Hi, the county education service is going out to tender for small radio-controlled combat robots for its school robotics clubs. They want antweight pushers: no weapon, just get under the other robot and shove it into a wall or pit. Expect about 150 a year. Price carries most of the marks and repair in a classroom carries the rest, so I want to build each one for under £45 in parts and shop time.

The class limit is 150 g all up, and the clubs' storage trays take 130 x 110 x 40 mm. It has to shove a 150 g opponent, get under anything that rides 2.5 mm off the floor, and do at least 1 m/s. Bouts last three minutes and one charge should cover three of them. It will be driven flat out into the arena wall, and sooner or later a pupil will lean on the front with 50 N. It's all indoors on dry, smooth floors. The clubs already own ordinary Bluetooth game controllers, balance chargers for two-cell 7.4 V lithium packs, and PH0 screwdrivers with a 3 mm bar. That screwdriver should be the only tool needed to open the robot, and a teacher must be able to kill the power with it without opening anything. You should also be able to see whether it's live with everything closed. Some clubs will want to add a servo or a small brushless motor later, so leave them somewhere to plug one in.

You know us: we print plastic and solder electronics. There's no money for moulds, nobody here machines metal, and the printer beds are 180 mm square.

## Design

**What a bout asks**

I plan for 110 g, which leaves 40 g under the class limit for a club's later additions. The worst load is the robot's own speed. At 1.6 m/s, 110 g carries 0.5 × 0.11 × 1.6² = 0.14 J. Stopped in 1 mm by a wall, that is 140 N. The pusher has to take that on the face of its scoop or on whatever touches the wall first, and also 50 N pressed down on the front.

The push itself is small, because grip limits it. With about 70% of 1.08 N on the driven tyres and a friction of about 1, I get 0.76 N. An opponent of 150 g dragged on a smooth floor at a friction of 0.3 needs 0.44 N. So the job is to get its driven wheels off the floor, not to fit bigger motors.

**Two wheels and a scoop on the floor**

Four driven wheels would put all the weight on rubber. They would also add two gearmotors and two wheels, 27 g, and take me to 137 g. Drive cost would double, and the scoop would hang clear of the floor. With two wheels at the back, the front rests on the floor too and stays down by its own weight. Steering is the difference in wheel speed.

The wheels are the stock 34 x 6.6 mm type, bought with tyres on, for 3 mm D-shafts. Each goes on an N20 gearmotor at 30:1, which turns 730 rpm at 6 V and 900 rpm at 7.4 V: π × 0.034 × 15 = 1.6 m/s. The 50:1 version would give 0.96 m/s and miss the target. At 10:1 the available torque falls to about 0.007 N m, level with the grip, and a wall hit carries nine times the energy.

At 30:1 each wheel needs 0.38 N × 17 mm = 0.0065 N m to push at the limit of grip. The motor's running torque is 0.008 N m. Each bridge on the board limits current to 3.3 / (0.0015 × 4700) = 0.47 A, which still gives 0.021 N m, so the tyres slip before a motor stalls. The wheel is overhung 8 mm from the gearbox bush. An outer bearing would need another wall outside the wheel.

The gearboxes lie on the tub's floor, which puts the axle 7.9 mm above the underside. Wheels of 17 mm radius then tip the body 5.5° nose down until the scoop lands. A 16 mm wheel would keep it level, at about 0.75 m/s. I keep the big wheel and use the lean.

**A scoop that is part of the body**

A hinged scoop follows the floor better, but its pins would take the 140 N. A bent scoop in 1 mm steel, about 93 x 52 mm developed, weighs 38 g and has to be bought in and screwed on. Printed in one with the chassis, the scoop is 31 g even if solid and adds no assembly. With £45 to spend, that decides it.

It rises from a 0.6 mm lip at 10° and then at 30° to a 27 mm blade; the lean adds 5.5° to both. Each end sweeps forward in two facets to keep an opponent from sliding off. Only the wing tips touch the floor, and the straight lip floats 0.5 mm above it. Its top edge is 1.1 mm up in the middle and 2.2 mm at the tips.

The tips also meet a wall first, so the lip thickens towards them and each ends in a flat of 6.7 mm². At 70 N a side that is 10 MPa.

Three six-sided struts, 11 mm wide and 12 mm high, join scoop and tub. Together they have a section modulus of 495 mm³. When someone leans on the blade with 50 N, the axle carries 21 N, and 21 × 51.5 / 495 gives 2.2 MPa in the struts.

The chassis is PETG, printed floor down, so that hits run along the layers. It covers 108 x 93 mm of the bed. The tub is 80 x 45 x 18 mm with 2 mm walls, 3 mm outside the gearboxes. Printing also lets me have small hooks and blind sockets without tooling.

**Packing the tub**

Stacking the battery over the board would shorten the tub. Board, plugs, pack, foam and lid would then reach about 43 mm above the floor, over the 40 mm limit. So they lie side by side in a 76 x 28.7 mm bay, with both motors end to end behind.

Each gearbox is pushed outward into a 10.3 x 12.2 mm socket. Four crush ribs narrow it to 9.7 mm for the 10 mm plates. The socket takes the torque and the side wall is the outer stop. A saddle on the lid drops 0.1 mm behind the gearbox and is the inner stop. The wheel's boss stands 0.6 mm off the wall, so a side hit should not make it rub.

One four-layer board, 32 x 19 mm, carries the Bluetooth radio, both bridges, cell protection, and spare ports for a brushless controller and a servo. It sits 2.9 mm above the floor to leave room for the chips underneath. It slides back 3 mm under two hooks and drops behind a detent, with no screws. One hook bears on the battery socket, which takes the pull of the plug.

The pack is a 7.4 V, 250 mAh one and feeds the board through its balance plug so that the board can watch each cell. Its discharge plug is unused and lies ahead of the pack.

**A soft pack in a hard stop**

In a wall hit the 15 g pack sees 140 / 0.11 = 1,270 m/s², or 19 N. I double that for rebound and use 40 N. Nothing hard should stop a pouch in that hit. The pack lies on 0.5 mm foam between the side wall and two kerbs, and the lid closes the cage. A bulkhead faced with 1.5 mm of firm foam has to stop it going forward before it reaches its own spare plug, 0.9 mm ahead; a ram test must confirm that. A hit from behind or the side would put it against a bare kerb or wall, which could burst a cell. So the same foam faces it on those sides too, on kerbs 9 mm high and in the side wall, which steps out 1 mm to make room and stays 1.4 mm clear of the tyre. The same ram test must prove those sides. Beside the outer pad the wall is still bare, 0.65 mm from the pack's corners, and the foam has to stop the pack short of it. If it doesn't, the step must run the pack's full width. A 6 mm soft pad holds it down with about 3 N and leaves room for it to swell to 14 mm.

The lid is printed outside down, so the hit pulls the bulkhead across its layers. At the end of its R2.5 root the section is 25 x 3.0 mm, 7.2 mm above the middle of the band that the pack presses on. There 40 N × 7.2 mm / 37.5 mm³ gives 7.7 MPa. A fresh charge raises the hit to 180 N, and this to 7.7 × 180 / 140 = 9.9 MPa. I estimate that the layers bear 17 MPa, still to be tested. The rear kerb, 24 x 2.05 mm at its foot, is pulled the same way: 40 N × 4.75 mm / 16.8 mm³ gives 11 MPa, and 15 MPa on a fresh charge. Clear PETG lets the LED show.

The power switch's knob overhangs the board's front edge. Slots of 11.4 x 4.8 mm in the lid and the floor let the 3 mm screwdriver reach it from above or below.

**Building and mending it**

Motors go in first, with leads soldered on, then the board, the motor plugs, the foam and the pack. The motor leads pass through the gap between the low dividers and cross no moving joint. The lid follows on three 2.2 x 13 mm screws. The wheels are pressed on last, because the lid then backs the motors. To charge, take off the lid, unplug the pack and lift it out. To change a motor, pull its wheel first.

**Check against the brief**

- Mass: 110 g by estimate against 150 g; met if the first robot's weight agrees.
- Size: 112 x 98 x 34 mm against 130 x 110 x 40 mm, met. Events that want a 4-inch cube with the robot flat would refuse it for length.
- Speed: met against 1 m/s, with 1.6 m/s free and about 1.3 m/s when pushing at 7.4 V; still 1.3 m/s free at 6 V, with the pack nearly flat.
- Three bouts: met. Both motors pinned for nine minutes use 141 mAh; with 15 mAh allowed for the radio, that is 156 of 250.
- Getting under 2.5 mm: met, 2.2 mm at the worst place. A rival whose edge scrapes the floor will still get under my floating lip.
- Shoving 150 g: to be tested. An opponent that keeps its tyres down can hold us. If it does, ballast over the axle must be added: the spare 40 g would raise the push to about 1.15 N, but leave nothing for a club's additions. An opponent with all its 150 g on its tyres could still resist about 1.5 N.
- Wall hits: to be tested. The worst is a hit on one tip alone with a fresh charge of 8.4 V: 1.8 m/s and about 180 N. A flat of 3.3 mm² would see 55 MPa, where PETG yields at about 50. Each tip's 6.7 mm² gives 180 / 6.7 = 27 MPa, or 27 × 150 / 110 = 37 MPa with a club's additions, and costs a little of the sweep. The 1 mm stop is a guess, so the ram test must also strike one tip alone, at 150 g and on a fresh charge.
- 50 N on the front: to be tested. The struts are lightly loaded, but each overhung shaft sees about 40 MPa where its flat begins.
- Two-cell packs and chargers: met by the 7.4 V pack and its three-pin balance plug.
- Controllers: not shown. The radio must speak the clubs' kind of Bluetooth, Classic or Low Energy; pairing to be tested with the clubs' controllers.
- Screwdriver access, power cut-off and visible LED: met. The 2.2 mm screws take a PH0, the 3 mm bar passes the 4.8 mm slots, and the LED lies under the clear lid.
- Classroom repair: partly met. Most parts come out with the PH0 and fingers, but spare motors must come with leads and plugs on, and a broken scoop takes a new chassis. The lid screws cut into PETG and come out for every charge, so their holes need a life test, and larger bosses with threaded inserts if they strip.
- Later additions: met for a servo, whose plug passes a window in the lid. Partly met for a brushless motor: it has a port, and a second window in the lid, 8.6 x 5 mm, passes its plug before the lid is closed, but its 2 A socket, behind the board's shared 2.6 A fuse, limits it to a small one.
- Print bed: met, 108 x 93 mm on 180 mm square.
- Cost: not costed, so £45 stays open until parts at 150 a year, print time and bench time are added up, before we tender. The one-piece chassis, stock wheels and motors, and single board serve it.

A pinned motor turns 0.47² × 8.6 Ω = 1.9 W into heat beside PETG, and nothing senses its temperature. I can't count on drivers to back off, and at half stick a jammed motor draws 0.5 × 7.4 / 8.6 = 0.43 A, still 1.6 W, without reaching the limit. So the board must reckon each motor's heating from the current that its bridge reports, and cut the drive before the PETG softens. That isn't in the model yet. I want a pinned test before delivery, at full and half stick, which also has to set the cut-off. The gearboxes are unsealed, which suits dry floors only.

design.py (build123d, millimetres) builds the pieces and their assembly, and ends with product, the parts list, where each made piece names the folder of its shop programs. Its other words: bodies: what moves as one, the first standing still; joins: how the copies of a body hold; joints: a tree, each at 0 in the pose drawn; holds_by: the pair that keeps a setting, or hand, or load; couples: gears, screws, belts and cables; rolls: how it runs on the floor; cables: drawn only; order: each copy with the way it comes from, and how far; show: about six seconds of the product at work; along: threaded on before the wire is fixed; carries: the load of its use; yearly: how many are made in a year; spec: the ratings, loads, sizes and flows of such a product; drives: what moves each axis; tools: tool points with their payload. Part 1 of 2:

FILE: design.py
"""Antweight (150 g) two-wheel combat pusher: one printed chassis with its scoop, two N20 gearmotors, one radio board, a 2S pack."""
import math

from build123d import *


# Chassis sizes: x from the centreline, y forward from the axle, z up from the face that lies on the print bed.
TUB_W, TUB_L, TUB_H, WALL = 80, 45, 18, 2
FLOOR, TROUGH_FLOOR = 2, 1.8  # floor thicknesses
SOCKET_W, SOCKET_H = 10.3, 12.2  # takes an N20 gearbox, 10 x 12
BLOCK_X, GEARBOX_FACE_X = 29, 37
AXLE_Z = TROUGH_FLOOR + SOCKET_H / 2
TUB_REAR = -SOCKET_W / 2 - WALL
TUB_FRONT = TUB_REAR + TUB_L
BAY_REAR, BAY_FRONT, BAY_X = SOCKET_W / 2 + WALL, TUB_FRONT - WALL, TUB_W / 2 - WALL
SHAFT_HOLE, LEAD_IN = 4.4, 0.4
RIB_W, RIB_H, RIB_PITCH, RIB_RAMP = 0.4, 0.3, 9, 1.5  # crush ribs, 0.3 tight across the gearbox plates
DIVIDER_END, DIVIDER_H, DIVIDER_R = 13.6, 13, 1
FRONT_SCREW_X, FRONT_SCREW_Y, REAR_SCREW_Y = 36.2, 33.9, -9.3
LID_SCREWS = [(-FRONT_SCREW_X, FRONT_SCREW_Y), (FRONT_SCREW_X, FRONT_SCREW_Y), (0, REAR_SCREW_Y)]
BOSS_R, BOSS_BLEND, PILOT_D, PILOT_MOUTH, PILOT_DEPTH = 2.2, 1.6, 1.8, 2.3, 10.5
LUG_ROOT, LUG_TIP, LUG_L, LUG_BLEND = 10, 5.6, 4.6, 1.5  # the lug runs down to the floor
# Switch and pair button are worked as the lid screws are, with a standard PH0 screwdriver (3 mm bar)
SLOT_L, SLOT_W, SLOT_Y = 11.4, 4.8, 29.4
GUARD_W, GUARD_GAP = 1, 1.2  # a low wall keeps the screwdriver from under the board
STRUTS, STRUT_W, STRUT_FLAT, STRUT_H, STRUT_PITCH = 3, 11, 5.5, 12, 21.4

# Scoop: one section, straight in the middle and swept forward in two facets at each end.
BLADE_BACK, BLADE_WALL, BLADE_H, BLADE_LEAN = 51.5, 3, 27, 2.5
LEAN_Z = 22
HEEL_Z, THROAT_Z, THROAT_WALL = 4, 13, 3.8
RAMP_Y, RAMP_Z, LIP_Y, LIP_T = 71.4, 3.8, 90, 0.6
BLADE_HALF = 29.5
WING_FACETS = [(11, 4, 1), (6, 6, 2)]  # (outward, forward, the lip's thickness there); the lip thickens toward the tips, which meet a wall first
TIP_Y = 96.2  # both lower tips end in the same flat, 6.7 mm2, which takes a hit on one tip alone
TIP_RELIEF_Y = 95  # the tips' undersides lie flat on the ground from here on

# The lid closes the tub on its three screw holes, is recessed over the leads, and is clear so that the LED can be seen
LID_T, LID_RECESS, LID_HOLE, PAIR_HOLE = 3.4, 1.4, 2.8, 4
SERVO_WINDOW = (8.6, 3.4)  # passes an RC servo plug, 7.7 x 2.6 x 14
ESC_WINDOW = (8.6, 5)  # passes the brushless controller's plug, 7.7 x 4.3, before the lid is closed
SADDLE_L, SADDLE_W, SADDLE_Z, SADDLE_GAP = 9, 9.8, 12.2, 0.1  # a saddle drops behind each gearbox's rear plate
PEG_D, PEG_AT, PEG_GAP = 4, (5.5, 6), 0.2  # a peg stands over the board's front edge
BULKHEAD_L, BULKHEAD_FRONT, BULKHEAD_Z, BULKHEAD_LEAN = 25, 33.5, 7.4, 6  # stops the pack in a ram, and leaves a channel for its leads
BULKHEAD_BLEND = 2.5  # its root is rounded on the pack's side, above the pad, where a ram pulls across the layers
FRONT_PAD, FRONT_PAD_T, FRONT_PAD_GRIP, FRONT_PAD_DROP = (24, 9), 1.5, 0.15, 0.7  # firm foam on the bulkhead
TOP_PAD, TOP_PAD_T, TOP_PAD_SEAT = (22, 12), 6, 0.8  # soft foam on a raised seat, squeezed by nearly a quarter; it gives way to a swollen or thicker pack, up to 14
SCREW_D, SCREW_L, SCREW_HEAD_D, SCREW_HEAD_H = 2.2, 13, 4.2, 1.8  # pan-head tapping screws

# The stock 34 mm wheel for N20 gearmotors, sold with its tyre on: z outward from the rim's inner face.
WHEEL_D, WHEEL_W, WHEEL_X = 34, 6.6, 42.4
RIM_D, RIM_BORE, RIM_EDGE, WEB_T, WEB_BLEND = 28, 23.2, 0.3, 2.2, 0.6
WINDOW_OUTER_R, WINDOW_INNER_R = 11.5, 4.3
BEAD_H, BEAD_W = 0.5, 2
HUB_D, HUB_IN, HUB_DRAFT = 7.6, 1.8, 1
BORE_PLAY, BORE_RIB_R, BORE_RIB_L, BORE_GRIP, BORE_FLOOR = 0.05, 0.3, 2, 0.2, 1.2  # three short ribs grip the shaft with about 40 N
SPOKES, SPOKE_W, SPOKE_BLEND, SPOKE_ANGLE = 3, 4, 2.4, 98
TREAD_RIBS, TREAD_DEPTH, GROOVE_W, TYRE_CROWN, TYRE_EDGE = 48, 0.4, 1.1, 0.3, 0.5

# The robot leans nose down about its axle until the wing tips meet the ground.
PITCH = math.degrees(math.asin(WHEEL_D / 2 / math.hypot(TIP_RELIEF_Y, AXLE_Z)) - math.atan2(AXLE_Z, TIP_RELIEF_Y))
LEAN = Pos(0, 0, WHEEL_D / 2) * Rot(-PITCH, 0, 0) * Pos(0, 0, -AXLE_Z)

# N20 gearmotor: z along the shaft from the gearbox face, x across the flats.
N20_W, N20_H, GEARBOX_L, CAN_L, CAP_T = 10, 12, 9, 14, 1
PLATE_T, PLATE_R, MID_PLATE_Z = 0.8, 0.6, -5.1
SHAFT_D, SHAFT_FLAT, SHAFT_L, BUSH_D, BUSH_H = 3, 2.5, 9.27, 3.9, 0.6
BORE_END = GEARBOX_FACE_X + SHAFT_L - WHEEL_X  # a wheel is pressed on until the shaft bottoms in its bore
HUB_OUT = BORE_END + BORE_FLOOR
POST_D, POSTS, FACE_HOLE_D, FACE_HOLE_PITCH = 2, [(-3, 3.7), (3, -3.7)], 1.6, 9
PIN_D, SPINDLE_D, PLAY = 0.8, 1, 0.04
CAN_WALL, MAGNET_T, MAGNET_L, MAGNET_GAP, MAGNET_Z = 0.5, 1.5, 9, 4, -11
POLES, ROTOR_D, ROTOR_L, ROTOR_Z, COIL_R, COMMUTATOR_D, END_PLAY = 3, 7.4, 7, -12, 1.9, 2, 0.1
FLAT_BEAD_PITCH, FLAT_BEAD_Z, SOLDER_D = 2.6, -15, 1.7
NOSE_D, CAP_BOSS_D, CAP_BOSS_H, CAP_IN = 4, 5, 1.2, 1.5
NOTCH_W, NOTCH_L, TAB_W = 2.6, 1.5, 1.4
TAG_W, TAG_T, TAG_L, TAG_PITCH = 1.5, 0.3, 1.8, 7.3
CAN_END = -GEARBOX_L - CAN_L
CAP_END = CAN_END - CAP_T
SOLDER_Z = CAP_END - 1.1
# Four spur stages (pinion, gear) from the rotor on, 29.86 to 1 in all
MODULE, STAGES, BACKLASH = 0.15, [(16, 31), (14, 33), (13, 35), (14, 34)], 0.03
PIN_ANGLE = 56
FIRST_PIN = Vector(MODULE * sum(STAGES[0]) / 2, 0).rotate(Axis.Z, PIN_ANGLE)
THIRD_PIN = Vector(MODULE * sum(STAGES[3]) / 2, 0).rotate(Axis.Z, PIN_ANGLE + 180)
# z ranges of (pinion, gear) in each stage
STAGE_Z = [((-8, -6.7), (-7.9, -7.1)), ((-7.1, -3.8), (-4.6, -3.9)), ((-3.9, -2.4), (-3.3, -2.5)), ((-2.5, -0.9), (-2.3, -0.9))]
VOLTS, MOTOR_VOLTS, FREE_RPM, FREE_AMPS, STALL_NM, STALL_AMPS = 7.4, 6, 730, 0.04, 0.032, 0.7  # the medium-power winding
RATED_NM, RATED_AMPS = STALL_NM / 4, FREE_AMPS + (STALL_AMPS - FREE_AMPS) / 4
# Each bridge mirrors 1.5 mA an ampere into a resistor and chops at 3.3 V: 0.47 A, which leaves 1.9 W in a pinned motor
LOGIC_VOLTS, MIRROR, LIMIT_OHMS = 3.3, 0.0015, 4700
LIMIT_AMPS = LOGIC_VOLTS / (MIRROR * LIMIT_OHMS)
PEAK_NM = STALL_NM * (LIMIT_AMPS - FREE_AMPS) / (STALL_AMPS - FREE_AMPS)

# Control board: its parts are placed from the board's middle.
BOARD_L, BOARD_W, BOARD_T, BOARD_R, BOARD_X, BOARD_Y = 32, 19, 1.0, 0.5, -21, 17.2
# The board slides back on ledges, under one hook at its rear edge and one over its battery socket, and its front corner springs down behind a detent
LEDGE_W, LEDGE_LAP, LEDGE_H, BOARD_PLAY, BOARD_SLIDE = 1.2, 0.7, 2.9, 0.15, 3
EDGE_HOOK_L, EDGE_HOOK_LAP, SOCKET_HOOK_L, SOCKET_HOOK_LAP, HOOK_H = 6, 0.8, 2, 0.6, 1.8
DETENT_W, DETENT_L, DETENT_H = 2, 2.4, 0.8
BOARD_Z = FLOOR + LEDGE_H
STOP_W, STOP_FOOT, STOP_L, STOP_H, STOP_Y = 2.5, 4, 5.6, 7, 23.4
# Sockets: pins, pitch, pin, drill, length beyond the pins, depth ahead of and behind them, height, wall, floor, height with the plug in.
XH3 = dict(n=3, pitch=2.5, pin=0.64, drill=0.95, ends=2.45, ahead=2.35, behind=3.4, h=7, wall=0.8, floor=2, mated=9.8)  # JST XH
PH2 = dict(n=2, pitch=2, pin=0.5, drill=0.75, ends=1.95, ahead=1.7, behind=2.8, h=6, wall=0.55, floor=1.2, mated=8)  # JST PH
PH3 = dict(PH2, n=3)
HEADER = dict(n=3, pitch=2.54, pin=0.64, drill=1, base=2.5, h=8.5)  # RC servo header
PIN_TAIL, FLANGE_T, PLUG_GRIP = 2.4, 0.8, 0.02  # the tails are clipped after soldering
BATTERY_PORT, DRIVE_PORTS, ESC_PORT, SERVO_PORT = (-11.9, 7.8), [(12.6, 7.8), (12.6, 2.6)], (11.5, -2.6), (11.5, -8.1)
SWITCH_AT, SWITCH_L, SWITCH_W, SWITCH_H, SWITCH_THROW = (-1.8, 7.1), 9.1, 3.5, 3.5, 2
SWITCH_COVER, KNOB_W, KNOB_L, SWITCH_PITCH = 7.6, 1.4, 2, 2.5
BUTTON_AT, BUTTON_W, BUTTON_H, PLUNGER_D, PLUNGER_H, BUTTON_STROKE = (-0.4, -4.2), 5.1, 1.2, 2, 0.3, 0.25
LED_AT, LED_D, LED_H = (-14.3, 1.8), 2.6, 2
PROGRAM_AT, PROGRAM_PITCH, JUMPER_AT = (-4.5, -6.2), 1.27, (4, -5.5)

PACK_L, PACK_W, PACK_H, PACK_R, PACK_X, PACK_Y = 36.5, 18.8, 11.5, 1.5, 19.1, 20.2
PACK_BAND, PACK_STEP, PACK_SLOPE, PACK_EAR = 14.5, 0.3, 2.8, 1.8
TAPE_T, BATTERY_TAPE, TAPE_R = 0.5, (28, 14), 1  # a cushion under the pack, sticky underneath only
SIDE_PAD, PAD_PLAY, KERB_W, WALL_STEP = (12, 9), 0.1, 3, 1  # firm foam behind the pack and at both ends, on kerbs of its own height and in a step of the side wall
REAR_PAD_Y, INNER_PAD_X, OUTER_PAD_X = PACK_Y - PACK_W / 2 - PAD_PLAY - FRONT_PAD_T, PACK_X - PACK_L / 2 - PAD_PLAY - FRONT_PAD_T, PACK_X + PACK_L / 2 + PAD_PLAY + FRONT_PAD_T
SPARE_L, SPARE_W, SPARE_H, SPARE_PITCH, SPARE_AT = 13.7, 5.2, 3.6, 2.5, (15, 33.1)  # JST RCY
SPARE_WAY, SPARE_WAY_L = 1.8, 1.5
PACK_WIRE, MOTOR_WIRE = 1.4, 1.3

# The front pad's face leans over the pack's upper front edge, so that closing the lid eases the pack back to its rear pads. Both planes are in the lid's sizes.
PAD_LINE = Plane((PACK_X, PACK_Y + PACK_W / 2 - FRONT_PAD_GRIP, FLOOR + TAPE_T + PACK_H - PACK_R - TUB_H), x_dir=(1, 0, 0), z_dir=Vector(0, -1, 0).rotate(Axis.X, BULKHEAD_LEAN))
BULKHEAD_FACE = PAD_LINE.offset(-FRONT_PAD_T)

UP = (Align.CENTER, Align.CENTER, Align.MIN)
DOWN = (Align.CENTER, Align.CENTER, Align.MAX)


def near(vertices, x, y):
    """The corners of a sketch at (x, y) and at its mirror image."""
    return [v for v in vertices if abs(abs(v.X) - x) < 0.01 and abs(v.Y - y) < 0.01]


def tub_outline():
    """The tub in plan, with the lug for the rear screw."""
    half = [(LUG_TIP / 2, TUB_REAR - LUG_L), (LUG_ROOT / 2, TUB_REAR), (TUB_W / 2, TUB_REAR), (TUB_W / 2, TUB_FRONT)]
    with BuildSketch(mode=Mode.PRIVATE) as outline:
        Polygon(*half, *[(-x, y) for x, y in reversed(half)], align=None)
        fillet(near(outline.vertices(), LUG_ROOT / 2, TUB_REAR), LUG_BLEND)
    return outline.sketch


def blade_section(lip):
    face = BLADE_BACK + BLADE_WALL
    return [(BLADE_BACK, HEEL_Z), (BLADE_BACK + BLADE_LEAN, 0), (LIP_Y, 0), (LIP_Y, lip), (RAMP_Y, RAMP_Z), (BLADE_BACK + THROAT_WALL, THROAT_Z), (face, LEAN_Z),
            (face + BLADE_LEAN, BLADE_H), (BLADE_BACK + BLADE_LEAN, BLADE_H), (BLADE_BACK, LEAN_Z)]


def make_scoop():
    with BuildPart(mode=Mode.PRIVATE) as scoop:
        station = Vector(0, 0, 0)
        for outward, forward, lip in [(0, 0, LIP_T), (BLADE_HALF, 0, LIP_T), *WING_FACETS]:
            station += Vector(outward, forward)
            with BuildSketch(Plane(station, x_dir=(0, 1, 0), z_dir=(1, 0, 0))):
                Polygon(*blade_section(lip), align=None)
        loft(ruled=True)
        mirror(about=Plane.YZ)
        split(bisect_by=Plane.XZ.offset(-TIP_Y))
        split(bisect_by=Plane((0, TIP_RELIEF_Y, 0), z_dir=Vector(0, 0, 1).rotate(Axis.X, PITCH)))
    return scoop.part


def bay_outline():
    """The electronics bay in plan, with a screw boss in each front corner."""
    boss_x, boss_y = FRONT_SCREW_X - BOSS_R, FRONT_SCREW_Y - BOSS_R
    half = [(BLOCK_X, SOCKET_W / 2), (BLOCK_X, BAY_REAR), (BAY_X, BAY_REAR), (BAY_X, boss_y), (boss_x, boss_y), (boss_x, BAY_FRONT)]
    with BuildSketch(mode=Mode.PRIVATE) as bay:
        Polygon(*half, *[(-x, y) for x, y in reversed(half)], align=None)
        fillet(near(bay.vertices(), boss_x, boss_y), BOSS_R)
        fillet(near(bay.vertices(), BAY_X, boss_y) + near(bay.vertices(), boss_x, BAY_FRONT), BOSS_BLEND)
    return bay.sketch


def hook_section(lap):
    """A hook on a wall, about the upper edge that it holds down; its underside rises at 45 degrees to print without support."""
    with BuildSketch(mode=Mode.PRIVATE) as section:
        Polygon((-WALL / 2, 0), (-BOARD_PLAY, 0), (lap, lap + BOARD_PLAY), (lap, HOOK_H), (-WALL / 2, HOOK_H), align=None)
    return section.sketch


def make_chassis():
    board_left, board_right, board_rear, board_front = BOARD_X - BOARD_L / 2, BOARD_X + BOARD_L / 2, BOARD_Y - BOARD_W / 2, BOARD_Y + BOARD_W / 2
    board_top, ledge_l, ledge_right = BOARD_Z + BOARD_T, board_front + BOARD_SLIDE - BAY_REAR, board_right - LEDGE_LAP + LEDGE_W
    socket = Pos(BOARD_X, BOARD_Y, board_top + XH3["h"]) * Pos(*BATTERY_PORT) * shroud_section(XH3, 0)
    with BuildPart() as chassis:
        extrude(tub_outline(), TUB_H)
        extrude(Plane.XY.offset(FLOOR) * bay_outline(), TUB_H, mode=Mode.SUBTRACT)
        # Motor trough, and a socket under each corner block
        with Locations((0, 0, TROUGH_FLOOR)):
            Box(2 * BLOCK_X, SOCKET_W, TUB_H, align=UP, mode=Mode.SUBTRACT)
            Box(2 * GEARBOX_FACE_X, SOCKET_W, SOCKET_H, align=UP, mode=Mode.SUBTRACT)
        with Locations((0, 0, AXLE_Z)):
            Cylinder(SHAFT_HOLE / 2, TUB_W, rotation=(0, 90, 0), mode=Mode.SUBTRACT)
        for side in (-1, 1):
            roof = TROUGH_FLOOR + SOCKET_H
            with BuildSketch(Plane.XZ):
                Polygon((side * BLOCK_X, roof), (side * (BLOCK_X + LEAD_IN), roof), (side * BLOCK_X, roof + LEAD_IN), align=None)
            extrude(amount=SOCKET_W / 2, both=True, mode=Mode.SUBTRACT)
            for wall in (-1, 1):
                with BuildSketch(Plane.XY.offset(AXLE_Z - RIB_PITCH / 2), Plane.XY.offset(AXLE_Z + RIB_PITCH / 2)):
                    rib = [(BLOCK_X, 0), (GEARBOX_FACE_X, 0), (GEARBOX_FACE_X, RIB_H), (BLOCK_X + RIB_RAMP, RIB_H)]
                    Polygon(*[(side * x, wall * (SOCKET_W / 2 - y)) for x, y in rib][::-side * wall], align=None)
                extrude(amount=RIB_W / 2, both=True)
            # Low divider ahead of the motor can
            with BuildSketch(Plane.XZ.offset(-BAY_REAR)) as divider:
                foot = DIVIDER_END - 2 * DIVIDER_R
                wall_line = [(foot, 0), (BLOCK_X + WALL, 0), (BLOCK_X + WALL, TUB_H), (BLOCK_X, TUB_H), (BLOCK_X, DIVIDER_H), (DIVIDER_END, DIVIDER_H), (DIVIDER_END, FLOOR), (foot, FLOOR)]
                Polygon(*[(side * x, z) for x, z in wall_line][::side], align=None)
                corners = divider.vertices()
                fillet(near(corners, DIVIDER_END, DIVIDER_H) + near(corners, DIVIDER_END, FLOOR) + near(corners, BLOCK_X, DIVIDER_H), DIVIDER_R)
            extrude(amount=WALL)
        # Ledges under three edges of the board, a guide along the side wall, and the stop at its inboard edge
        with BuildSketch(Plane.XY.offset(FLOOR)):
            with Locations((-BAY_X, BAY_REAR)):
                Rectangle(ledge_right + BAY_X, ledge_l, align=Align.MIN)
            with Locations((BOARD_X, board_rear + LEDGE_LAP)):
                Rectangle(BOARD_L - 2 * LEDGE_LAP, ledge_l, align=(Align.CENTER, Align.MIN), mode=Mode.SUBTRACT)
        extrude(amount=LEDGE_H)
        with Locations((-BAY_X, BAY_REAR, BOARD_Z)):
            Box(board_left - BOARD_PLAY + BAY_X, ledge_l, BOARD_T - BOARD_PLAY, align=Align.MIN)
        with BuildSketch(Plane.XZ.offset(-STOP_Y)):
            with Locations((board_right + BOARD_PLAY, 0)):
                Polygon((0, FLOOR), (STOP_FOOT, FLOOR), (STOP_W, STOP_H), (LEAD_IN, STOP_H), (0, STOP_H - LEAD_IN), align=None)
        extrude(amount=STOP_L / 2, both=True)
        # Hook over the board's rear edge, with the face that stops it
        with BuildSketch(Plane.YZ.offset(-DIVIDER_END - EDGE_HOOK_L)):
            with Locations((board_rear, board_top)):
                add(hook_section(EDGE_HOOK_LAP))
            with Locations((board_rear - BOARD_PLAY, BOARD_Z)):
                Rectangle(WALL / 2, BOARD_T, align=(Align.MAX, Align.MIN))
        extrude(amount=EDGE_HOOK_L)
        # Hook over the battery socket's wall, below the plug's flange: it takes the pull of the plug. Its front runs out into the wall as a lead-in
        hook = Plane(socket.bounding_box().min + (0, SOCKET_HOOK_L, 0), x_dir=(1, 0, 0), z_dir=(0, -1, 0)) * hook_section(SOCKET_HOOK_LAP)
        extrude(hook, SOCKET_HOOK_L, dir=(0, -1, 0))
        extrude(hook, BOARD_SLIDE - SOCKET_HOOK_L + BOARD_PLAY, dir=Vector(-1, 1, 0).normalized())
        # Detent ahead of the board's inboard corner
        with BuildSketch(Plane.YZ.offset(ledge_right)):
            with Locations((board_front + BOARD_PLAY, BOARD_Z)):
                Polygon((0, -LEDGE_H), (DETENT_L, -LEDGE_H), (DETENT_L, 0), (DETENT_H, DETENT_H), (0, DETENT_H), align=None)
        extrude(amount=-DETENT_W)
        # Kerbs behind the pack and at its inboard end back the foam there
        with Locations((PACK_X, REAR_PAD_Y, FLOOR)):
            Box(2 * SIDE_PAD[0], REAR_PAD_Y - BAY_REAR, SIDE_PAD[1], align=(Align.CENTER, Align.MAX, Align.MIN))
        with Locations((INNER_PAD_X, PACK_Y, FLOOR)):
            Box(KERB_W, SIDE_PAD[0], SIDE_PAD[1], align=(Align.MAX, Align.CENTER, Align.MIN))
        # The side wall steps outward round the foam at the pack's other end
        with BuildSketch():
            with Locations((TUB_W / 2, PACK_Y)):
                step = SIDE_PAD[0] / 2 + WALL_STEP
                Polygon((0, -step - WALL_STEP), (WALL_STEP, -step), (WALL_STEP, step), (0, step + WALL_STEP), align=None)
        extrude(amount=TUB_H)
        with Locations((OUTER_PAD_X, PACK_Y, FLOOR)):
            Box(OUTER_PAD_X - BAY_X, SIDE_PAD[0] + 2 * PAD_PLAY, TUB_H, align=(Align.MAX, Align.CENTER, Align.MIN), mode=Mode.SUBTRACT)
        # Floor slot for the screwdriver that works the power switch, and its guard
        with Locations((BOARD_X + SWITCH_AT[0], SLOT_Y - SLOT_W / 2, FLOOR)):
            Box(SWITCH_L, GUARD_W, LEDGE_H - GUARD_GAP, align=(Align.CENTER, Align.MAX, Align.MIN))
        with BuildSketch():
            with Locations((BOARD_X + SWITCH_AT[0], SLOT_Y)):
                SlotOverall(SLOT_L, SLOT_W)
        extrude(amount=FLOOR, mode=Mode.SUBTRACT)
        with Locations(*[(x, y, TUB_H) for x, y in LID_SCREWS]):
            CounterSinkHole(PILOT_D / 2, PILOT_MOUTH / 2, PILOT_DEPTH, 90)
        # Three six-sided struts carry the scoop
        with BuildSketch(Plane.XZ.offset(-TUB_FRONT)):
            with Locations((0, STRUT_H / 2)), GridLocations(STRUT_PITCH, 0, STRUTS, 1):
                half = [(STRUT_FLAT / 2, -STRUT_H / 2), (STRUT_W / 2, 0), (STRUT_FLAT / 2, STRUT_H / 2)]
                Polygon(*half, *[(-x, -z) for x, z in half], align=None)
        extrude(amount=TUB_FRONT - BLADE_BACK - BLADE_WALL)
        add(make_scoop())
    return chassis.part


def make_lid():
    with BuildPart() as lid:
        extrude(tub_outline(), LID_T)
        extrude(bay_outline(), LID_RECESS, mode=Mode.SUBTRACT)
        with BuildSketch(Plane.XY.offset(LID_RECESS)), Locations((PACK_X, PACK_Y)):
            RectangleRounded(*[size + 2 * LEAD_IN for size in TOP_PAD], TAPE_R + LEAD_IN)
        extrude(amount=-TOP_PAD_SEAT)
        with Locations(*LID_SCREWS):
            Hole(LID_HOLE / 2)
        # Slot over the switch's knob, so that the robot is stopped where it stands; hole over the pair button; windows over the servo and brushless ports
        with BuildSketch(), Locations((BOARD_X, BOARD_Y)):
            with Locations((SWITCH_AT[0], SWITCH_AT[1] + SWITCH_W / 2 + KNOB_L)):
                SlotOverall(SLOT_L, SLOT_W)
            with Locations(BUTTON_AT):
                Circle(PAIR_HOLE / 2)
            with Locations(SERVO_PORT):
                RectangleRounded(*SERVO_WINDOW, LEAD_IN)
            with Locations(ESC_PORT):
                RectangleRounded(*ESC_WINDOW, LEAD_IN)
        extrude(amount=LID_T, mode=Mode.SUBTRACT)
        # Each saddle straddles a motor can and backs the corners of the gearbox's rear plate; its heel locates the lid between the corner blocks
        plate, heel, toe, step = GEARBOX_FACE_X - GEARBOX_L - SADDLE_GAP, BLOCK_X - SADDLE_GAP, SADDLE_Z - TUB_H, AXLE_Z + N20_H / 2 + LEAD_IN - TUB_H
        with BuildSketch(Plane.XZ):
            Polygon((heel - SADDLE_L, 0), (heel - SADDLE_L, toe), (plate - LEAD_IN, toe), (plate, toe + LEAD_IN), (plate, step), (heel - LEAD_IN, step), (heel, step + LEAD_IN), (heel, 0), align=None)
            mirror(about=Plane.YZ)
        extrude(amount=SADDLE_W / 2, both=True)
        with Locations((0, 0, AXLE_Z - TUB_H)):
            Cylinder(N20_H / 2 + LEAD_IN / 2, TUB_W, rotation=(0, 90, 0), mode=Mode.SUBTRACT)
        # The peg keeps the board down behind its detent in a hit
        add(rod(PEG_D, BOARD_Z + BOARD_T + PEG_GAP - TUB_H, LID_RECESS, (BOARD_X + PEG_AT[0], BOARD_Y + PEG_AT[1])))
        # Bulkhead ahead of the pack; it ends a wire's thickness above the discharge plug
        face = lambda z: (BULKHEAD_FACE.origin.Y + (BULKHEAD_FACE.origin.Z - z) * math.tan(math.radians(BULKHEAD_LEAN)), z)
        with BuildSketch(Plane.YZ.offset(PACK_X)) as bulkhead:
            Polygon(face(LID_RECESS), face(BULKHEAD_Z - TUB_H), (BULKHEAD_FRONT, BULKHEAD_Z - TUB_H), (BULKHEAD_FRONT, LID_RECESS), align=None)
            fillet(bulkhead.vertices().group_by(Axis.Y)[0].sort_by(Axis.X)[-1], PACK_WIRE)
        extrude(amount=BULKHEAD_L / 2, both=True)
        fillet(lid.edges().sort_by_distance((PACK_X, *face(LID_RECESS)))[0], BULKHEAD_BLEND)
    return lid.part


def make_lid_screw():
    with BuildPart() as screw:
        with BuildSketch(Plane.XZ) as profile:
            Polygon((0, -SCREW_L), (0.2, -SCREW_L), (SCREW_D / 2, -SCREW_L + 0.8 * SCREW_D), (SCREW_D / 2, 0), (SCREW_HEAD_D / 2, 0), (SCREW_HEAD_D / 2, SCREW_HEAD_H), (0, SCREW_HEAD_H), align=None)
            fillet(near(profile.vertices(), SCREW_HEAD_D / 2, SCREW_HEAD_H), 0.9)
        revolve()
        with Locations((0, 0, SCREW_HEAD_H)), PolarLocations(0, 2, angular_range=180):
            Box(SCREW_D, 0.5, 1.1, align=DOWN, mode=Mode.SUBTRACT)
    return screw.part


def d_section(d, flat):
    """A round with one flat, toward +x."""
    with BuildSketch(mode=Mode.PRIVATE) as section:
        Circle(d / 2)
        with Locations((flat - d / 2, 0)):
            Rectangle(d, d, align=(Align.MIN, Align.CENTER), mode=Mode.SUBTRACT)
    return section.sketch


def make_hub():
    slope = math.tan(math.radians(HUB_DRAFT))
    rim, bead_in, bead_out = RIM_D / 2, (WHEEL_W - BEAD_W) / 2, (WHEEL_W + BEAD_W) / 2
    with BuildPart() as hub:
        with BuildSketch(Plane.XZ) as profile:
            Polygon((0, -HUB_IN), (HUB_D / 2 - HUB_IN * slope, -HUB_IN), (HUB_D / 2, 0), (rim - bead_in * slope, 0), (rim, bead_in),
                    (rim + BEAD_H, bead_in + BEAD_H), (rim + BEAD_H, bead_out - BEAD_H), (rim, bead_out), (rim - bead_in * slope, WHEEL_W),
                    (RIM_BORE / 2 + (WHEEL_W - WEB_T) * slope, WHEEL_W), (RIM_BORE / 2, WEB_T), (HUB_D / 2, WEB_T),
                    (HUB_D / 2 - (HUB_OUT - WEB_T) * slope, HUB_OUT), (0, HUB_OUT), align=None)
            chamfer(near(profile.vertices(), rim - bead_in * slope, 0) + near(profile.vertices(), rim - bead_in * slope, WHEEL_W), RIM_EDGE)
            fillet(near(profile.vertices(), RIM_BORE / 2, WEB_T) + near(profile.vertices(), HUB_D / 2, WEB_T), WEB_BLEND)
        revolve()
        # Three kidney windows between the spokes
        with BuildSketch() as windows:
            Circle(WINDOW_OUTER_R)
            Circle(WINDOW_INNER_R, mode=Mode.SUBTRACT)
            with PolarLocations(0, SPOKES):
                Rectangle(rim, SPOKE_W, align=(Align.MIN, Align.CENTER), mode=Mode.SUBTRACT)
            fillet(windows.vertices().filter_by(lambda v: math.hypot(v.X, v.Y) > WINDOW_OUTER_R - 0.1), SPOKE_BLEND)
            fillet(windows.vertices().filter_by(lambda v: math.hypot(v.X, v.Y) < WINDOW_INNER_R + 0.1), SPOKE_BLEND / 3)
        extrude(amount=WEB_T + WEB_BLEND, mode=Mode.SUBTRACT)
        # Bore for the N20's 3 mm D-shaft, 2.5 across the flat, with a lead-in; the flat takes the torque
        extrude(Plane.XY.offset(BORE_END) * d_section(SHAFT_D + BORE_PLAY, SHAFT_FLAT + BORE_PLAY), -BORE_END - HUB_IN, mode=Mode.SUBTRACT)
        chamfer(hub.faces().sort_by(Axis.Z)[0].inner_wires()[0].edges(), LEAD_IN)
        # Crush ribs with round noses at the bottom of the bore, the first on the flat
        for k, face in enumerate([SHAFT_FLAT - SHAFT_D / 2, SHAFT_D / 2, SHAFT_D / 2]):
            with Locations(Rot(0, 0, 120 * k) * Pos(face - BORE_GRIP / 2 + BORE_RIB_R, 0, BORE_END - BORE_RIB_L)):
                Cylinder(BORE_RIB_R, BORE_RIB_L, align=UP)
                Sphere(BORE_RIB_R)
    return hub.part


def make_tyre():
    bore, tread = RIM_D / 2, WHEEL_D / 2
    bead_in, bead_out = (WHEEL_W - BEAD_W) / 2, (WHEEL_W + BEAD_W) / 2
    groove_r = (GROOVE_W ** 2 / 4 + TREAD_DEPTH ** 2) / (2 * TREAD_DEPTH)
    crown = math.degrees(math.atan2(TYRE_CROWN, WHEEL_W / 2))
    with BuildPart() as tyre:
        with BuildSketch(Plane.XZ) as profile:
            Polygon((bore, 0), (tread - TYRE_CROWN, 0), (tread, WHEEL_W / 2), (tread - TYRE_CROWN, WHEEL_W), (bore, WHEEL_W), (bore, bead_out),
                    (bore + BEAD_H, bead_out - BEAD_H), (bore + BEAD_H, bead_in + BEAD_H), (bore, bead_in), align=None)
            fillet(profile.vertices().group_by(Axis.X)[-2], TYRE_EDGE)
        revolve()
        # Two rows of cross ribs, half a pitch apart, that fall away from the crown
        for side in (-1, 1):
            with BuildSketch(Plane.XY.offset(WHEEL_W / 2), mode=Mode.PRIVATE) as section:
                with Locations((tread - TREAD_DEPTH + groove_r, 0)):
                    Circle(groove_r)
            groove = extrude(section.sketch, WHEEL_W, dir=Vector(0, 0, side).rotate(Axis.Y, -side * crown), mode=Mode.PRIVATE)
            with PolarLocations(0, TREAD_RIBS, side * 90 / TREAD_RIBS):
                add(groove, mode=Mode.SUBTRACT)
    return tyre.part


def make_pad(size, thickness):
    with BuildPart() as pad:
        with BuildSketch():
            RectangleRounded(*size, TAPE_R)
        extrude(amount=thickness)
    return pad.part


def make_battery_tape():
    return make_pad(BATTERY_TAPE, TAPE_T)


def make_front_pad():
    return make_pad(FRONT_PAD, FRONT_PAD_T)


def make_top_pad():
    return make_pad(TOP_PAD, TOP_PAD_T)


def make_side_pad():
    return make_pad(SIDE_PAD, FRONT_PAD_T)


def spur(teeth, z):
    """An involute spur gear of 20 degrees between two heights, with a tooth on +x."""
    pitch = MODULE * teeth / 2
    base = pitch * math.cos(math.radians(20))
    involute = lambda r: math.tan(a := math.acos(min(base / r, 1))) - a
    half = lambda r: math.degrees((math.pi * MODULE / 2 - BACKLASH) / (2 * pitch) + involute(pitch) - involute(r))
    radii = (pitch - 1.25 * MODULE, pitch, pitch + MODULE)
    flank = lambda k, side: [Vector(r, 0).rotate(Axis.Z, k * 360 / teeth + side * half(r)) for r in radii]
    with BuildPart(mode=Mode.PRIVATE) as gear:
        with BuildSketch(Plane.XY.offset(z[0])):
            with BuildLine():
                for k in range(teeth):
                    ThreePointArc(*flank(k, -1))
                    Line(flank(k, -1)[2], flank(k, 1)[2])
                    ThreePointArc(*flank(k, 1))
                    Line(flank(k, 1)[0], flank(k + 1, -1)[0])
            make_face()
        extrude(amount=z[1] - z[0])
    return gear.part


def rod(d, z0, z1, at=(0, 0)):
    """A round between two heights."""
    return Solid.make_cylinder(d / 2, z1 - z0, Plane((*tuple(at)[:2], z0)))


def can_section(inset=0):
    with BuildSketch(mode=Mode.PRIVATE) as section:
        Circle(N20_H / 2 - inset)
        Rectangle(N20_W - 2 * inset, N20_H, mode=Mode.INTERSECT)
    return section.sketch


def make_gearbox_frame():
    with BuildPart() as frame:
        with BuildSketch(*[Plane.XY.offset(z) for z in (0, MID_PLATE_Z, PLATE_T - GEARBOX_L)]):
            RectangleRounded(N20_W, N20_H, PLATE_R)
        extrude(amount=-PLATE_T)
        # The second stage's pinion passes the middle plate; the motor's nose sits in the rear one
        add(rod(MODULE * (STAGES[1][0] + 4), MID_PLATE_Z - PLATE_T, MID_PLATE_Z, FIRST_PIN), mode=Mode.SUBTRACT)
        add(rod(NOSE_D, -GEARBOX_L, PLATE_T - GEARBOX_L), mode=Mode.SUBTRACT)
        add([rod(POST_D, -GEARBOX_L, 0, at) for at in POSTS])
        add([rod(PIN_D, -GEARBOX_L, 0, FIRST_PIN), rod(PIN_D + 0.5, STAGE_Z[1][0][1] + END_PLAY, 0, FIRST_PIN), rod(PIN_D, MID_PLATE_Z, 0, THIRD_PIN), rod(BUSH_D, 0, BUSH_H)])
        add([rod(SHAFT_D + PLAY, -PLATE_T, BUSH_H), rod(SPINDLE_D + PLAY, MID_PLATE_Z - PLATE_T, MID_PLATE_Z)], mode=Mode.SUBTRACT)
        add([rod(FACE_HOLE_D, -PLATE_T, 0, (0, side * FACE_HOLE_PITCH / 2)) for side in (-1, 1)], mode=Mode.SUBTRACT)
    return frame.part


def make_motor_can():
    with BuildPart() as can:
        extrude(Plane.XY.offset(-GEARBOX_L) * can_section(), -CAN_L)
        fillet(can.faces().sort_by(Axis.Z)[-1].edges(), CAN_WALL)
        extrude(Plane.XY.offset(CAN_END) * can_section(CAN_WALL), CAN_L - 2 * CAN_WALL, mode=Mode.SUBTRACT)
        add(rod(NOSE_D, -GEARBOX_L, PLATE_T - GEARBOX_L))
        add(rod(SPINDLE_D + PLAY, CAN_END, 0), mode=Mode.SUBTRACT)
        with PolarLocations(0, 2):
            # Slits beside the tabs that are staked over the end cap, the magnet stops, and two beads in each flat
            with Locations(*[(side * (NOTCH_W + TAB_W) / 4, N20_H / 2, CAN_END) for side in (-1, 1)]):
                Box((NOTCH_W - TAB_W) / 2, 2, NOTCH_L, align=UP, mode=Mode.SUBTRACT)
            with Locations((0, N20_H / 2 + 0.4, MAGNET_Z)):
                Sphere(0.75, mode=Mode.SUBTRACT)
            with Locations(*[(N20_W / 2, side * FLAT_BEAD_PITCH / 2, FLAT_BEAD_Z) for side in (-1, 1)]):
                Box(0.4, 0.6, 4, mode=Mode.SUBTRACT)
    return can.part


def make_motor_magnet():
    with BuildPart() as magnet:
        with BuildSketch(Plane.XY.offset(MAGNET_Z)):
            add(can_section(CAN_WALL))
            Circle(N20_H / 2 - CAN_WALL - MAGNET_T, mode=Mode.SUBTRACT)
            with Locations((0, MAGNET_GAP / 2)):
                Rectangle(N20_W, N20_H, align=(Align.CENTER, Align.MIN), mode=Mode.INTERSECT)
        extrude(amount=-MAGNET_L)
    return magnet.part


def make_motor_tag():
    """A solder tag with the brush behind it."""
    with BuildPart() as tag:
        with Locations((0, TAG_PITCH / 2, CAP_END - TAG_L)):
            Box(TAG_W, TAG_T, TAG_L + CAP_T + CAP_IN, align=UP)
        with Locations((0, TAG_PITCH / 2 + TAG_T / 2, CAN_END + CAP_IN)):
            Box(TAG_W, TAG_PITCH / 2 + TAG_T / 2 - (COMMUTATOR_D + PLAY) / 2, TAG_T, align=(Align.CENTER, Align.MAX, Align.MIN))
        with Locations((0, TAG_PITCH / 2, SOLDER_Z)):
            Sphere(SOLDER_D / 2)
    return tag.part


def make_end_cap():
    with BuildPart() as cap:
        extrude(Plane.XY.offset(CAP_END) * can_section(), CAP_T)
        extrude(Plane.XY.offset(CAN_END) * can_section(CAN_WALL), CAP_IN)
        add(rod(CAP_BOSS_D, CAP_END - CAP_BOSS_H, CAP_END))
        add(rod(SPINDLE_D + PLAY, CAP_END - 0.6, CAN_END + CAP_IN), mode=Mode.SUBTRACT)
        with PolarLocations(0, 2):
            with Locations((0, TAG_PITCH / 2, CAP_END)):
                Box(TAG_W, TAG_T, CAP_T + CAP_IN, align=UP, mode=Mode.SUBTRACT)
            with Locations((0, N20_H / 2, CAP_END)):
                Box(TAB_W, 1, CAP_T, align=UP, mode=Mode.SUBTRACT)
    return cap.part


def make_rotor():
    """Shaft, three wound poles, commutator and pinion."""
    with BuildPart() as rotor:
        with BuildSketch(Plane.XY.offset(ROTOR_Z)):
            Circle(ROTOR_D / 2)
            with PolarLocations(ROTOR_D / 2, POLES):
                Rectangle(ROTOR_D / 2, 1, mode=Mode.SUBTRACT)
        extrude(amount=-ROTOR_L)
        with Locations((0, 0, ROTOR_Z - ROTOR_L / 2)), PolarLocations(COIL_R, POLES, 180 / POLES):
            Box(1.8, 2.6, ROTOR_L + 2)
        add(rod(SPINDLE_D, CAP_END - 0.5, STAGE_Z[0][0][1]))
        add([rod(COMMUTATOR_D, CAN_END + CAP_IN + END_PLAY / 2, -GEARBOX_L - 2 * CAN_WALL - END_PLAY / 2), spur(STAGES[0][0], STAGE_Z[0][0])])
    return rotor.part


def make_cluster(k, bore, plate_z):
    """The gear of stage k and the pinion of the next, in one, with a sleeve that runs against the plate behind."""
    with BuildPart() as cluster:
        add([spur(STAGES[k][1], STAGE_Z[k][1]), spur(STAGES[k + 1][0], STAGE_Z[k + 1][0]), rod(bore + 0.6, plate_z + END_PLAY, STAGE_Z[k][1][0])])
        Hole((bore + PLAY) / 2)
    return cluster.part


def make_output_shaft():
    gear_z = STAGE_Z[3][1]
    with BuildPart() as shaft:
        add([spur(STAGES[3][1], gear_z), rod(SPINDLE_D, MID_PLATE_Z - PLATE_T, gear_z[0]), rod(SHAFT_D, gear_z[1], SHAFT_L)])
        chamfer(shaft.faces().sort_by(Axis.Z)[-1].edges(), 0.3)
        with Locations((SHAFT_FLAT - SHAFT_D / 2, 0, 2 * BUSH_H)):
            Box(SHAFT_D, SHAFT_D, SHAFT_L, align=(Align.MIN, Align.CENTER, Align.MIN), mode=Mode.SUBTRACT)
    return shaft.part


def pin_places(port, at=(0, 0)):
    return [(at[0] + (k - (port["n"] - 1) / 2) * port["pitch"], at[1]) for k in range(port["n"])]


PORTS = [(XH3, BATTERY_PORT), (PH2, DRIVE_PORTS[0]), (PH2, DRIVE_PORTS[1]), (PH3, ESC_PORT), (HEADER, SERVO_PORT)]


def make_control_board():
    with BuildPart() as board:
        with BuildSketch():
            RectangleRounded(BOARD_L, BOARD_W, BOARD_R)
            for port, at in PORTS:
                with Locations(*pin_places(port, at)):
                    Circle(port["drill"] / 2, mode=Mode.SUBTRACT)
        extrude(amount=BOARD_T)
    return board.part


def shroud_section(port, inset):
    """A JST housing in plan, about its row of pins."""
    with BuildSketch(mode=Mode.PRIVATE) as section:
        with Locations((0, (port["ahead"] - port["behind"]) / 2)):
            Rectangle((port["n"] - 1) * port["pitch"] + 2 * (port["ends"] - inset), port["ahead"] + port["behind"] - 2 * inset)
    return section.sketch


def make_socket(port):
    with BuildPart() as socket:
        extrude(shroud_section(port, 0), port["h"])
        extrude(Plane.XY.offset(port["floor"]) * shroud_section(port, port["wall"]), port["h"], mode=Mode.SUBTRACT)
        # Keyway in the front wall
        with Locations((0, port["ahead"], port["floor"])):
            Box(1, 2 * port["wall"], port["h"], align=UP, mode=Mode.SUBTRACT)
        with Locations(*pin_places(port)):
            Box(port["pin"], port["pin"], port["floor"], align=UP, mode=Mode.SUBTRACT)
    return socket.part


def make_pin(port, top):
    with BuildPart() as pin:
        with Locations((0, 0, -PIN_TAIL)):
            Box(port["pin"], port["pin"], PIN_TAIL + top, align=UP)
        chamfer(pin.faces().sort_by(Axis.Z)[-1].edges(), 0.15)
    return pin.part


def way_size(port):
    """The opening of one way in a plug."""
    return port["pitch"] - 0.5, 2 * (port["ahead"] - port["wall"]) - 0.2


def make_plug(port):
    with BuildPart() as plug:
        extrude(Plane.XY.offset(port["floor"]) * shroud_section(port, port["wall"] - PLUG_GRIP), port["mated"] - port["floor"])
        extrude(Plane.XY.offset(port["mated"]) * shroud_section(port, 0.1), -FLANGE_T)
        with Locations((0, port["ahead"], port["floor"])):
            Box(0.9, port["wall"], port["mated"] - port["floor"], align=(Align.CENTER, Align.MAX, Align.MIN))
        with Locations(*[(x, y, port["floor"]) for x, y in pin_places(port)]):
            Box(port["pin"], port["pin"], port["mated"], align=UP, mode=Mode.SUBTRACT)
            with Locations((0, 0, FLANGE_T)):
                Box(*way_size(port), port["mated"], align=UP, mode=Mode.SUBTRACT)
    return plug.part


def make_contact(port):
    """The crimp contact in one way of a plug."""
    with BuildPart() as contact:
        with Locations((0, 0, port["floor"] + FLANGE_T)):
            Box(*way_size(port), port["mated"] - port["floor"] - 2 * FLANGE_T, align=UP)
        Box(port["pin"], port["pin"], port["h"] - 0.5, align=UP, mode=Mode.SUBTRACT)
    return contact.part


def make_servo_header():
    with BuildPart() as header:
        with BuildSketch():
            with Locations(*pin_places(HEADER)):
                RectangleRounded(HEADER["pitch"], HEADER["pitch"], 0.4)
                Rectangle(HEADER["pin"], HEADER["pin"], mode=Mode.SUBTRACT)
        extrude(amount=HEADER["base"])
    return header.part


def make_power_switch():
    with BuildPart() as switch:
        Box(SWITCH_COVER, SWITCH_W, SWITCH_H, align=UP)
        Box(SWITCH_L, SWITCH_W / 2, SWITCH_H, align=UP)
        Box(SWITCH_L, SWITCH_W, SWITCH_H / 3, align=UP)
        with Locations((0, 0, SWITCH_H / 2)):
            Box(2 * KNOB_W + SWITCH_THROW, KNOB_W + 0.1, KNOB_W + 0.1, mode=Mode.SUBTRACT)
            Box(KNOB_W + SWITCH_THROW, SWITCH_W, KNOB_W + 0.1, align=(Align.CENTER, Align.MIN, Align.CENTER), mode=Mode.SUBTRACT)
        with GridLocations(SWITCH_PITCH, 0, 3, 1):
            Box(0.7, SWITCH_W + 1, 0.3, align=UP)
    return switch.part


def make_power_slider():
    with BuildPart() as slider:
        with Locations((0, 0, SWITCH_H / 2)):
            Box(2 * KNOB_W, KNOB_W, KNOB_W)
            Box(KNOB_W, SWITCH_W / 2 + KNOB_L, KNOB_W, align=(Align.CENTER, Align.MIN, Align.CENTER))
    return slider.part


def make_pair_button():
    with BuildPart() as button:
        with BuildSketch() as plan:
            Rectangle(BUTTON_W, BUTTON_W)
            chamfer(plan.vertices(), 1.1)
        extrude(amount=BUTTON_H - 0.4)
        Cylinder(1.8, BUTTON_H, align=UP)
        with GridLocations(3.7, 0, 2, 1):
            Box(0.5, 6.4, 0.3, align=UP)
        add([rod(PLUNGER_D + 0.7, 0.3, 0.5 + BUTTON_STROKE), rod(PLUNGER_D + 0.1, 0.3, BUTTON_H)], mode=Mode.SUBTRACT)
    return button.part


def make_pair_plunger():
    with BuildPart() as plunger:
        add([rod(PLUNGER_D + 0.6, 0.3 + BUTTON_STROKE, 0.5 + BUTTON_STROKE), rod(PLUNGER_D, 0.3 + BUTTON_STROKE, BUTTON_H + PLUNGER_H)])
    return plunger.part


def make_led():
    with BuildPart() as led:
        Cylinder(LED_D / 2, LED_H, align=UP)
        fillet(led.faces().sort_by(Axis.Z)[-1].edges(), LED_D / 3)
    return led.part


def make_battery():
    """Two pouch cells in a sleeve, taped thicker and drawn in at the end where the leads leave."""
    end = -PACK_L / 2
    with BuildPart(mode=Mode.PRIVATE) as cells:
        with Locations((PACK_SLOPE, 0)):
            Box(PACK_L - 2 * PACK_SLOPE, PACK_W - 2 * PACK_STEP, PACK_H - PACK_STEP, align=UP)
        fillet(cells.edges().filter_by(lambda e: e.center().Z > 0), PACK_R)
    with BuildPart() as pack:
        with BuildSketch(Plane.XZ):
            Polygon((end, 0), (end + PACK_BAND, 0), (end + PACK_BAND, PACK_H), (end + PACK_SLOPE, PACK_H), (end, PACK_H - PACK_SLOPE), align=None)
        extrude(amount=PACK_W / 2, both=True)
        fillet(pack.edges().filter_by(lambda e: e.center().Z > 0 and e.center().X < end + PACK_BAND - PACK_R), PACK_R)
        add(cells.part)
        with BuildSketch():
            with Locations((end, PACK_W / 2)):
                Polygon((0, -PACK_R), (2 * PACK_SLOPE, -PACK_R), (PACK_EAR / 2, PACK_EAR), (0, PACK_EAR), align=None)
        extrude(amount=PACK_H - PACK_SLOPE)
    return pack.part


def make_discharge_plug():
    with BuildPart() as plug:
        Box(SPARE_L, SPARE_W, SPARE_H, align=UP)
        chamfer(plug.edges().filter_by(Axis.X).group_by(Axis.Z)[-1], 0.5)
        for side in (-1, 1):
            with Locations((side * SPARE_L / 2, 0, SPARE_H / 2)), GridLocations(0, SPARE_PITCH, 1, 2):
                Box(2 * SPARE_WAY_L, SPARE_WAY, SPARE_WAY, mode=Mode.SUBTRACT)
    return plug.part


# Places. Each gearmotor lies with a round side up and its shaft outward; left first.
MOTORS = [LEAN * Plane((side * GEARBOX_FACE_X, 0, AXLE_Z), x_dir=(0, side, 0), z_dir=(side, 0, 0)).location for side in (-1, 1)]
WHEEL = Pos(0, 0, WHEEL_X - GEARBOX_FACE_X) * Rot(0, 0, SPOKE_ANGLE)
LID = LEAN * Pos(0, 0, TUB_H)
BOARD = LEAN * Pos(BOARD_X, BOARD_Y, BOARD_Z)
BOARD_TOP = BOARD * Pos(0, 0, BOARD_T)
# Two pads behind the pack, one inboard and one outboard, each facing the pack
SIDE_PADS = [LEAN * Plane((x, y, FLOOR + SIDE_PAD[1] / 2), x_dir=(facing[1], facing[0], 0), z_dir=(facing[0], facing[1], 0)).location for x, y, facing in [
    (PACK_X - SIDE_PAD[0] / 2, REAR_PAD_Y, (0, 1)), (PACK_X + SIDE_PAD[0] / 2, REAR_PAD_Y, (0, 1)), (INNER_PAD_X, PACK_Y, (1, 0)), (OUTER_PAD_X, PACK_Y, (-1, 0))]]

CENTRES = [Vector(0, 0), FIRST_PIN, Vector(0, 0), THIRD_PIN, Vector(0, 0)]  # rotor, three clusters, output shaft


def gear_places():
    """Rotor, clusters and output shaft, each turned so that its teeth mesh with the next."""
    turns = [SPOKE_ANGLE]
    for k in reversed(range(len(STAGES))):
        pinion, gear = STAGES[k]
        way = CENTRES[k] - CENTRES[k + 1]
        toward = math.degrees(math.atan2(way.Y, way.X))
        turns.insert(0, toward + 180 + 180 / pinion - (turns[0] - toward) * gear / pinion)
    return [Pos(centre) * Rot(0, 0, turn) for centre, turn in zip(CENTRES, turns)]


GEARS = gear_places()

if __name__ == "__main__":
    hub, tyre, screw, side_pad = make_hub(), make_tyre(), make_lid_screw(), make_side_pad()
    frame, can, magnet, cap, tag = make_gearbox_frame(), make_motor_can(), make_motor_magnet(), make_end_cap(), make_motor_tag()
    rotor, shaft = make_rotor(), make_output_shaft()
    first, second, third = make_cluster(0, PIN_D, PLATE_T - GEARBOX_L), make_cluster(1, SPINDLE_D, MID_PLATE_Z), make_cluster(2, PIN_D, MID_PLATE_Z)
    drive_socket, drive_plug, ph_contact, xh_contact = make_socket(PH2), make_plug(PH2), make_contact(PH2), make_contact(XH3)
    xh_pin, ph_pin, header_pin = make_pin(XH3, XH3["h"] - 0.7), make_pin(PH2, PH2["h"] - 0.7), make_pin(HEADER, HEADER["h"])
    drive_pins = [at for port in DRIVE_PORTS for at in pin_places(PH2, port)]
    assembly = Compound(children=[
        LEAN * make_chassis(),  # Chassis-1
        LID * make_lid(),  # Lid-1
        LID * BULKHEAD_FACE.location * Pos(0, -FRONT_PAD_DROP) * make_front_pad(),  # Front pad-1
        LID * Pos(PACK_X, PACK_Y, LID_RECESS - TOP_PAD_SEAT - TOP_PAD_T) * make_top_pad(),  # Top pad-1
        *[place * side_pad for place in SIDE_PADS],  # Side pad
        *[LEAN * Pos(x, y, TUB_H + LID_T) * screw for x, y in LID_SCREWS],  # Lid screw
        *[motor * WHEEL * hub for motor in MOTORS],  # Hub
        *[motor * WHEEL * tyre for motor in MOTORS],  # Tyre
        *[motor * frame for motor in MOTORS],  # Gearbox frame
        *[motor * can for motor in MOTORS],  # Motor can
        *[motor * cap for motor in MOTORS],  # Motor end cap
        *[motor * Rot(0, 0, turn) * magnet for motor in MOTORS for turn in (0, 180)],  # Motor magnet
        *[motor * Rot(0, 0, turn) * tag for motor in MOTORS for turn in (0, 180)],  # Motor tag
        *[motor * GEARS[0] * rotor for motor in MOTORS],  # Motor rotor
        *[motor * GEARS[1] * first for motor in MOTORS],  # First gear
        *[motor * GEARS[2] * second for motor in MOTORS],  # Second gear
        *[motor * GEARS[3] * third for motor in MOTORS],  # Third gear
        *[motor * GEARS[4] * shaft for motor in MOTORS],  # Output shaft
        BOARD * make_control_board(),  # Control board-1
        BOARD_TOP * Pos(*SWITCH_AT) * make_power_switch(),  # Power switch-1
        BOARD_TOP * Pos(*SWITCH_AT) * Pos(SWITCH_THROW / 2, 0) * make_power_slider(),  # Power slider-1
        BOARD_TOP * Pos(*BUTTON_AT) * make_pair_button(),  # Pair button-1
        BOARD_TOP * Pos(*BUTTON_AT) * make_pair_plunger(),  # Pair plunger-1
        BOARD_TOP * Pos(*LED_AT) * make_led(),  # Status LED-1
        BOARD_TOP * Pos(*BATTERY_PORT) * make_socket(XH3),  # Battery socket-1
        *[BOARD_TOP * Pos(*at) * xh_pin for at in pin_places(XH3, BATTERY_PORT)],  # Battery socket pin
        *[BOARD_TOP * Pos(*at) * drive_socket for at in DRIVE_PORTS],  # Drive socket
        *[BOARD_TOP * Pos(*at) * ph_pin for at in drive_pins],  # Drive socket pin
        BOARD_TOP * Pos(*ESC_PORT) * make_socket(PH3),  # Brushless socket-1
        *[BOARD_TOP * Pos(*at) * ph_pin for at in pin_places(PH3, ESC_PORT)],  # Brushless socket pin
        BOARD_TOP * Pos(*SERVO_PORT) * make_servo_header(),  # Servo header-1
        *[BOARD_TOP * Pos(*at) * header_pin for at in pin_places(HEADER, SERVO_PORT)],  # Servo header pin
        BOARD_TOP * Pos(*BATTERY_PORT) * make_plug(XH3),  # Balance plug-1
        *[BOARD_TOP * Pos(*at) * xh_contact for at in pin_places(XH3, BATTERY_PORT)],  # Balance plug contact
        *[BOARD_TOP * Pos(*at) * drive_plug for at in DRIVE_PORTS],  # Motor plug
        *[BOARD_TOP * Pos(*at) * ph_contact for at in drive_pins],  # Motor plug contact
        LEAN * Pos(PACK_X, PACK_Y, FLOOR) * make_battery_tape(),  # Battery tape-1
        LEAN * Pos(PACK_X, PACK_Y, FLOOR + TAPE_T) * make_battery(),  # Battery-1
        LEAN * Pos(*SPARE_AT, FLOOR) * make_discharge_plug(),  # Discharge plug-1
    ])


def point(place, *at):
    return list((place * Pos(*at)).position)


def way(*direction):
    return list(Vector(*direction).rotate(Axis.X, -PITCH).normalized())


def copies(name, *numbers):
    return [f"{name}-{n}" for n in numbers]


def lead(d, colour, *stations):
    """A wire through points of the chassis."""
    return {"d": d, "finish": f"{colour} plastic", "through": [["chassis", point(LEAN, *at)] for at in stations]}


def plug_way(port, at, k):
    """Where a wire leaves the contact in way k of a plug."""
    x, y = pin_places(port, at)[k]
    return BOARD_X + x, BOARD_Y + y, BOARD_Z + BOARD_T + port["mated"] - FLANGE_T


def pack_exit(back, z):
    """Where a wire leaves the pack's sleeve, at its front inboard corner."""
    return PACK_X - PACK_L / 2, PACK_Y + PACK_W / 2 + PACK_EAR - back, z


def spare_way(side):
    return SPARE_AT[0] + SPARE_L / 2 - SPARE_WAY_L, SPARE_AT[1] + side * SPARE_PITCH / 2, FLOOR + SPARE_H / 2


def motor_tag(side, upper):
    return side * (GEARBOX_FACE_X + SOLDER_Z), 0, AXLE_Z + upper * TAG_PITCH / 2


GEARMOTOR = "N20 metal gearbox motor 6 V 30:1, 730 rpm, stall 0.7 A"
WHEEL_UNIT = "N20 wheel 34 x 7 with rubber tyre, 3 mm D-bore"
PACK = "LiPo battery 2S 7.4 V 250 mAh 25C"
SIDES = {"left": 1, "right": 2}
TRAIN = [("rotor", "Motor rotor"), ("first gear", "First gear"), ("second gear", "Second gear"), ("third gear", "Third gear"), ("wheel", "Output shaft")]
BLACK, RED, BRIGHT_RED = "black", "#c00a1e", "#f02814"
TIP_X = BLADE_HALF + sum(outward for outward, _, _ in WING_FACETS) - 1.9
SLIDE_IN = GEARBOX_FACE_X + SHAFT_L - BLOCK_X + 0.5


def gearmotor(n):
    return [f"{name}-{n}" for name in ("Gearbox frame", "Motor can", "Motor end cap", *dict(TRAIN).values())] + copies("Motor magnet", 2 * n - 1, 2 * n) + copies("Motor tag", 2 * n - 1, 2 * n)


def bought(name, finish, material, grams):
    return {"bought": name, "finish": finish, "material": material, "grams": grams}


product = {
    "name": "Antweight combat pusher robot",
    "yearly": 150,
    "pieces": {
        "Chassis": {"folder": "chassis", "material": "PETG", "finish": "#d40a1e plastic"},
        "Lid": {"folder": "lid", "material": "PETG", "finish": "clear"},
        "Control board": {"folder": "control_board", "material": "FR4", "finish": "#0a5a3c plastic"},
        "Battery tape": {"folder": "battery_tape", "material": "foam", "finish": "grey foam"},
        "Front pad": {"folder": "front_pad", "material": "foam", "finish": "#0a8cf0 foam"},
        "Top pad": {"folder": "top_pad", "material": "foam", "finish": "#0a8cf0 foam"},
        "Side pad": {"folder": "side_pad", "material": "foam", "finish": "#0a8cf0 foam"},
        "Lid screw": {"bought": f"TAPPING {SCREW_D}x{SCREW_L}"},
        "Hub": bought(WHEEL_UNIT, "#f0e4e4 plastic", "PA6", 1.9),
        "Tyre": bought(WHEEL_UNIT, "black rubber", "rubber NR", 2),
        "Gearbox frame": bought(GEARMOTOR, "brass", "brass", 2.4),
        "Motor can": bought(GEARMOTOR, "zinc steel", "steel", 2.2),
        "Motor end cap": bought(GEARMOTOR, "black plastic", "PA6", 0.3),
        "Motor magnet": bought(GEARMOTOR, "dark grey paint", "ferrite", 0.55),
        "Motor tag": bought(GEARMOTOR, "tin", "phosphor bronze", 0.05),
        "Motor rotor": bought(GEARMOTOR, "copper", "steel", 2.2),
        "First gear": bought(GEARMOTOR, "steel", "steel", 0.16),
        "Second gear": bought(GEARMOTOR, "steel", "steel", 0.13),
        "Third gear": bought(GEARMOTOR, "steel", "steel", 0.18),
        "Output shaft": bought(GEARMOTOR, "steel", "steel", 0.75),
        "Power switch": bought("MSS22D18 slide switch 12 V 0.1 A", "steel", "steel", 0.2),
        "Power slider": bought("MSS22D18 slide switch 12 V 0.1 A", "black plastic", "PA6", 0.02),
        "Pair button": bought("TS-1187A tactile switch 12 V 50 mA", "steel", "steel", 0.06),
        "Pair plunger": bought("TS-1187A tactile switch 12 V 50 mA", "brass", "brass", 0.02),
        "Status LED": bought("LED blue 20 mA, surface mount with round milky lens", "white plastic", "epoxy", 0.02),
        "Battery socket": bought("JST B3B-XH-A socket 3 A", "white plastic", "PA6", 0.2),
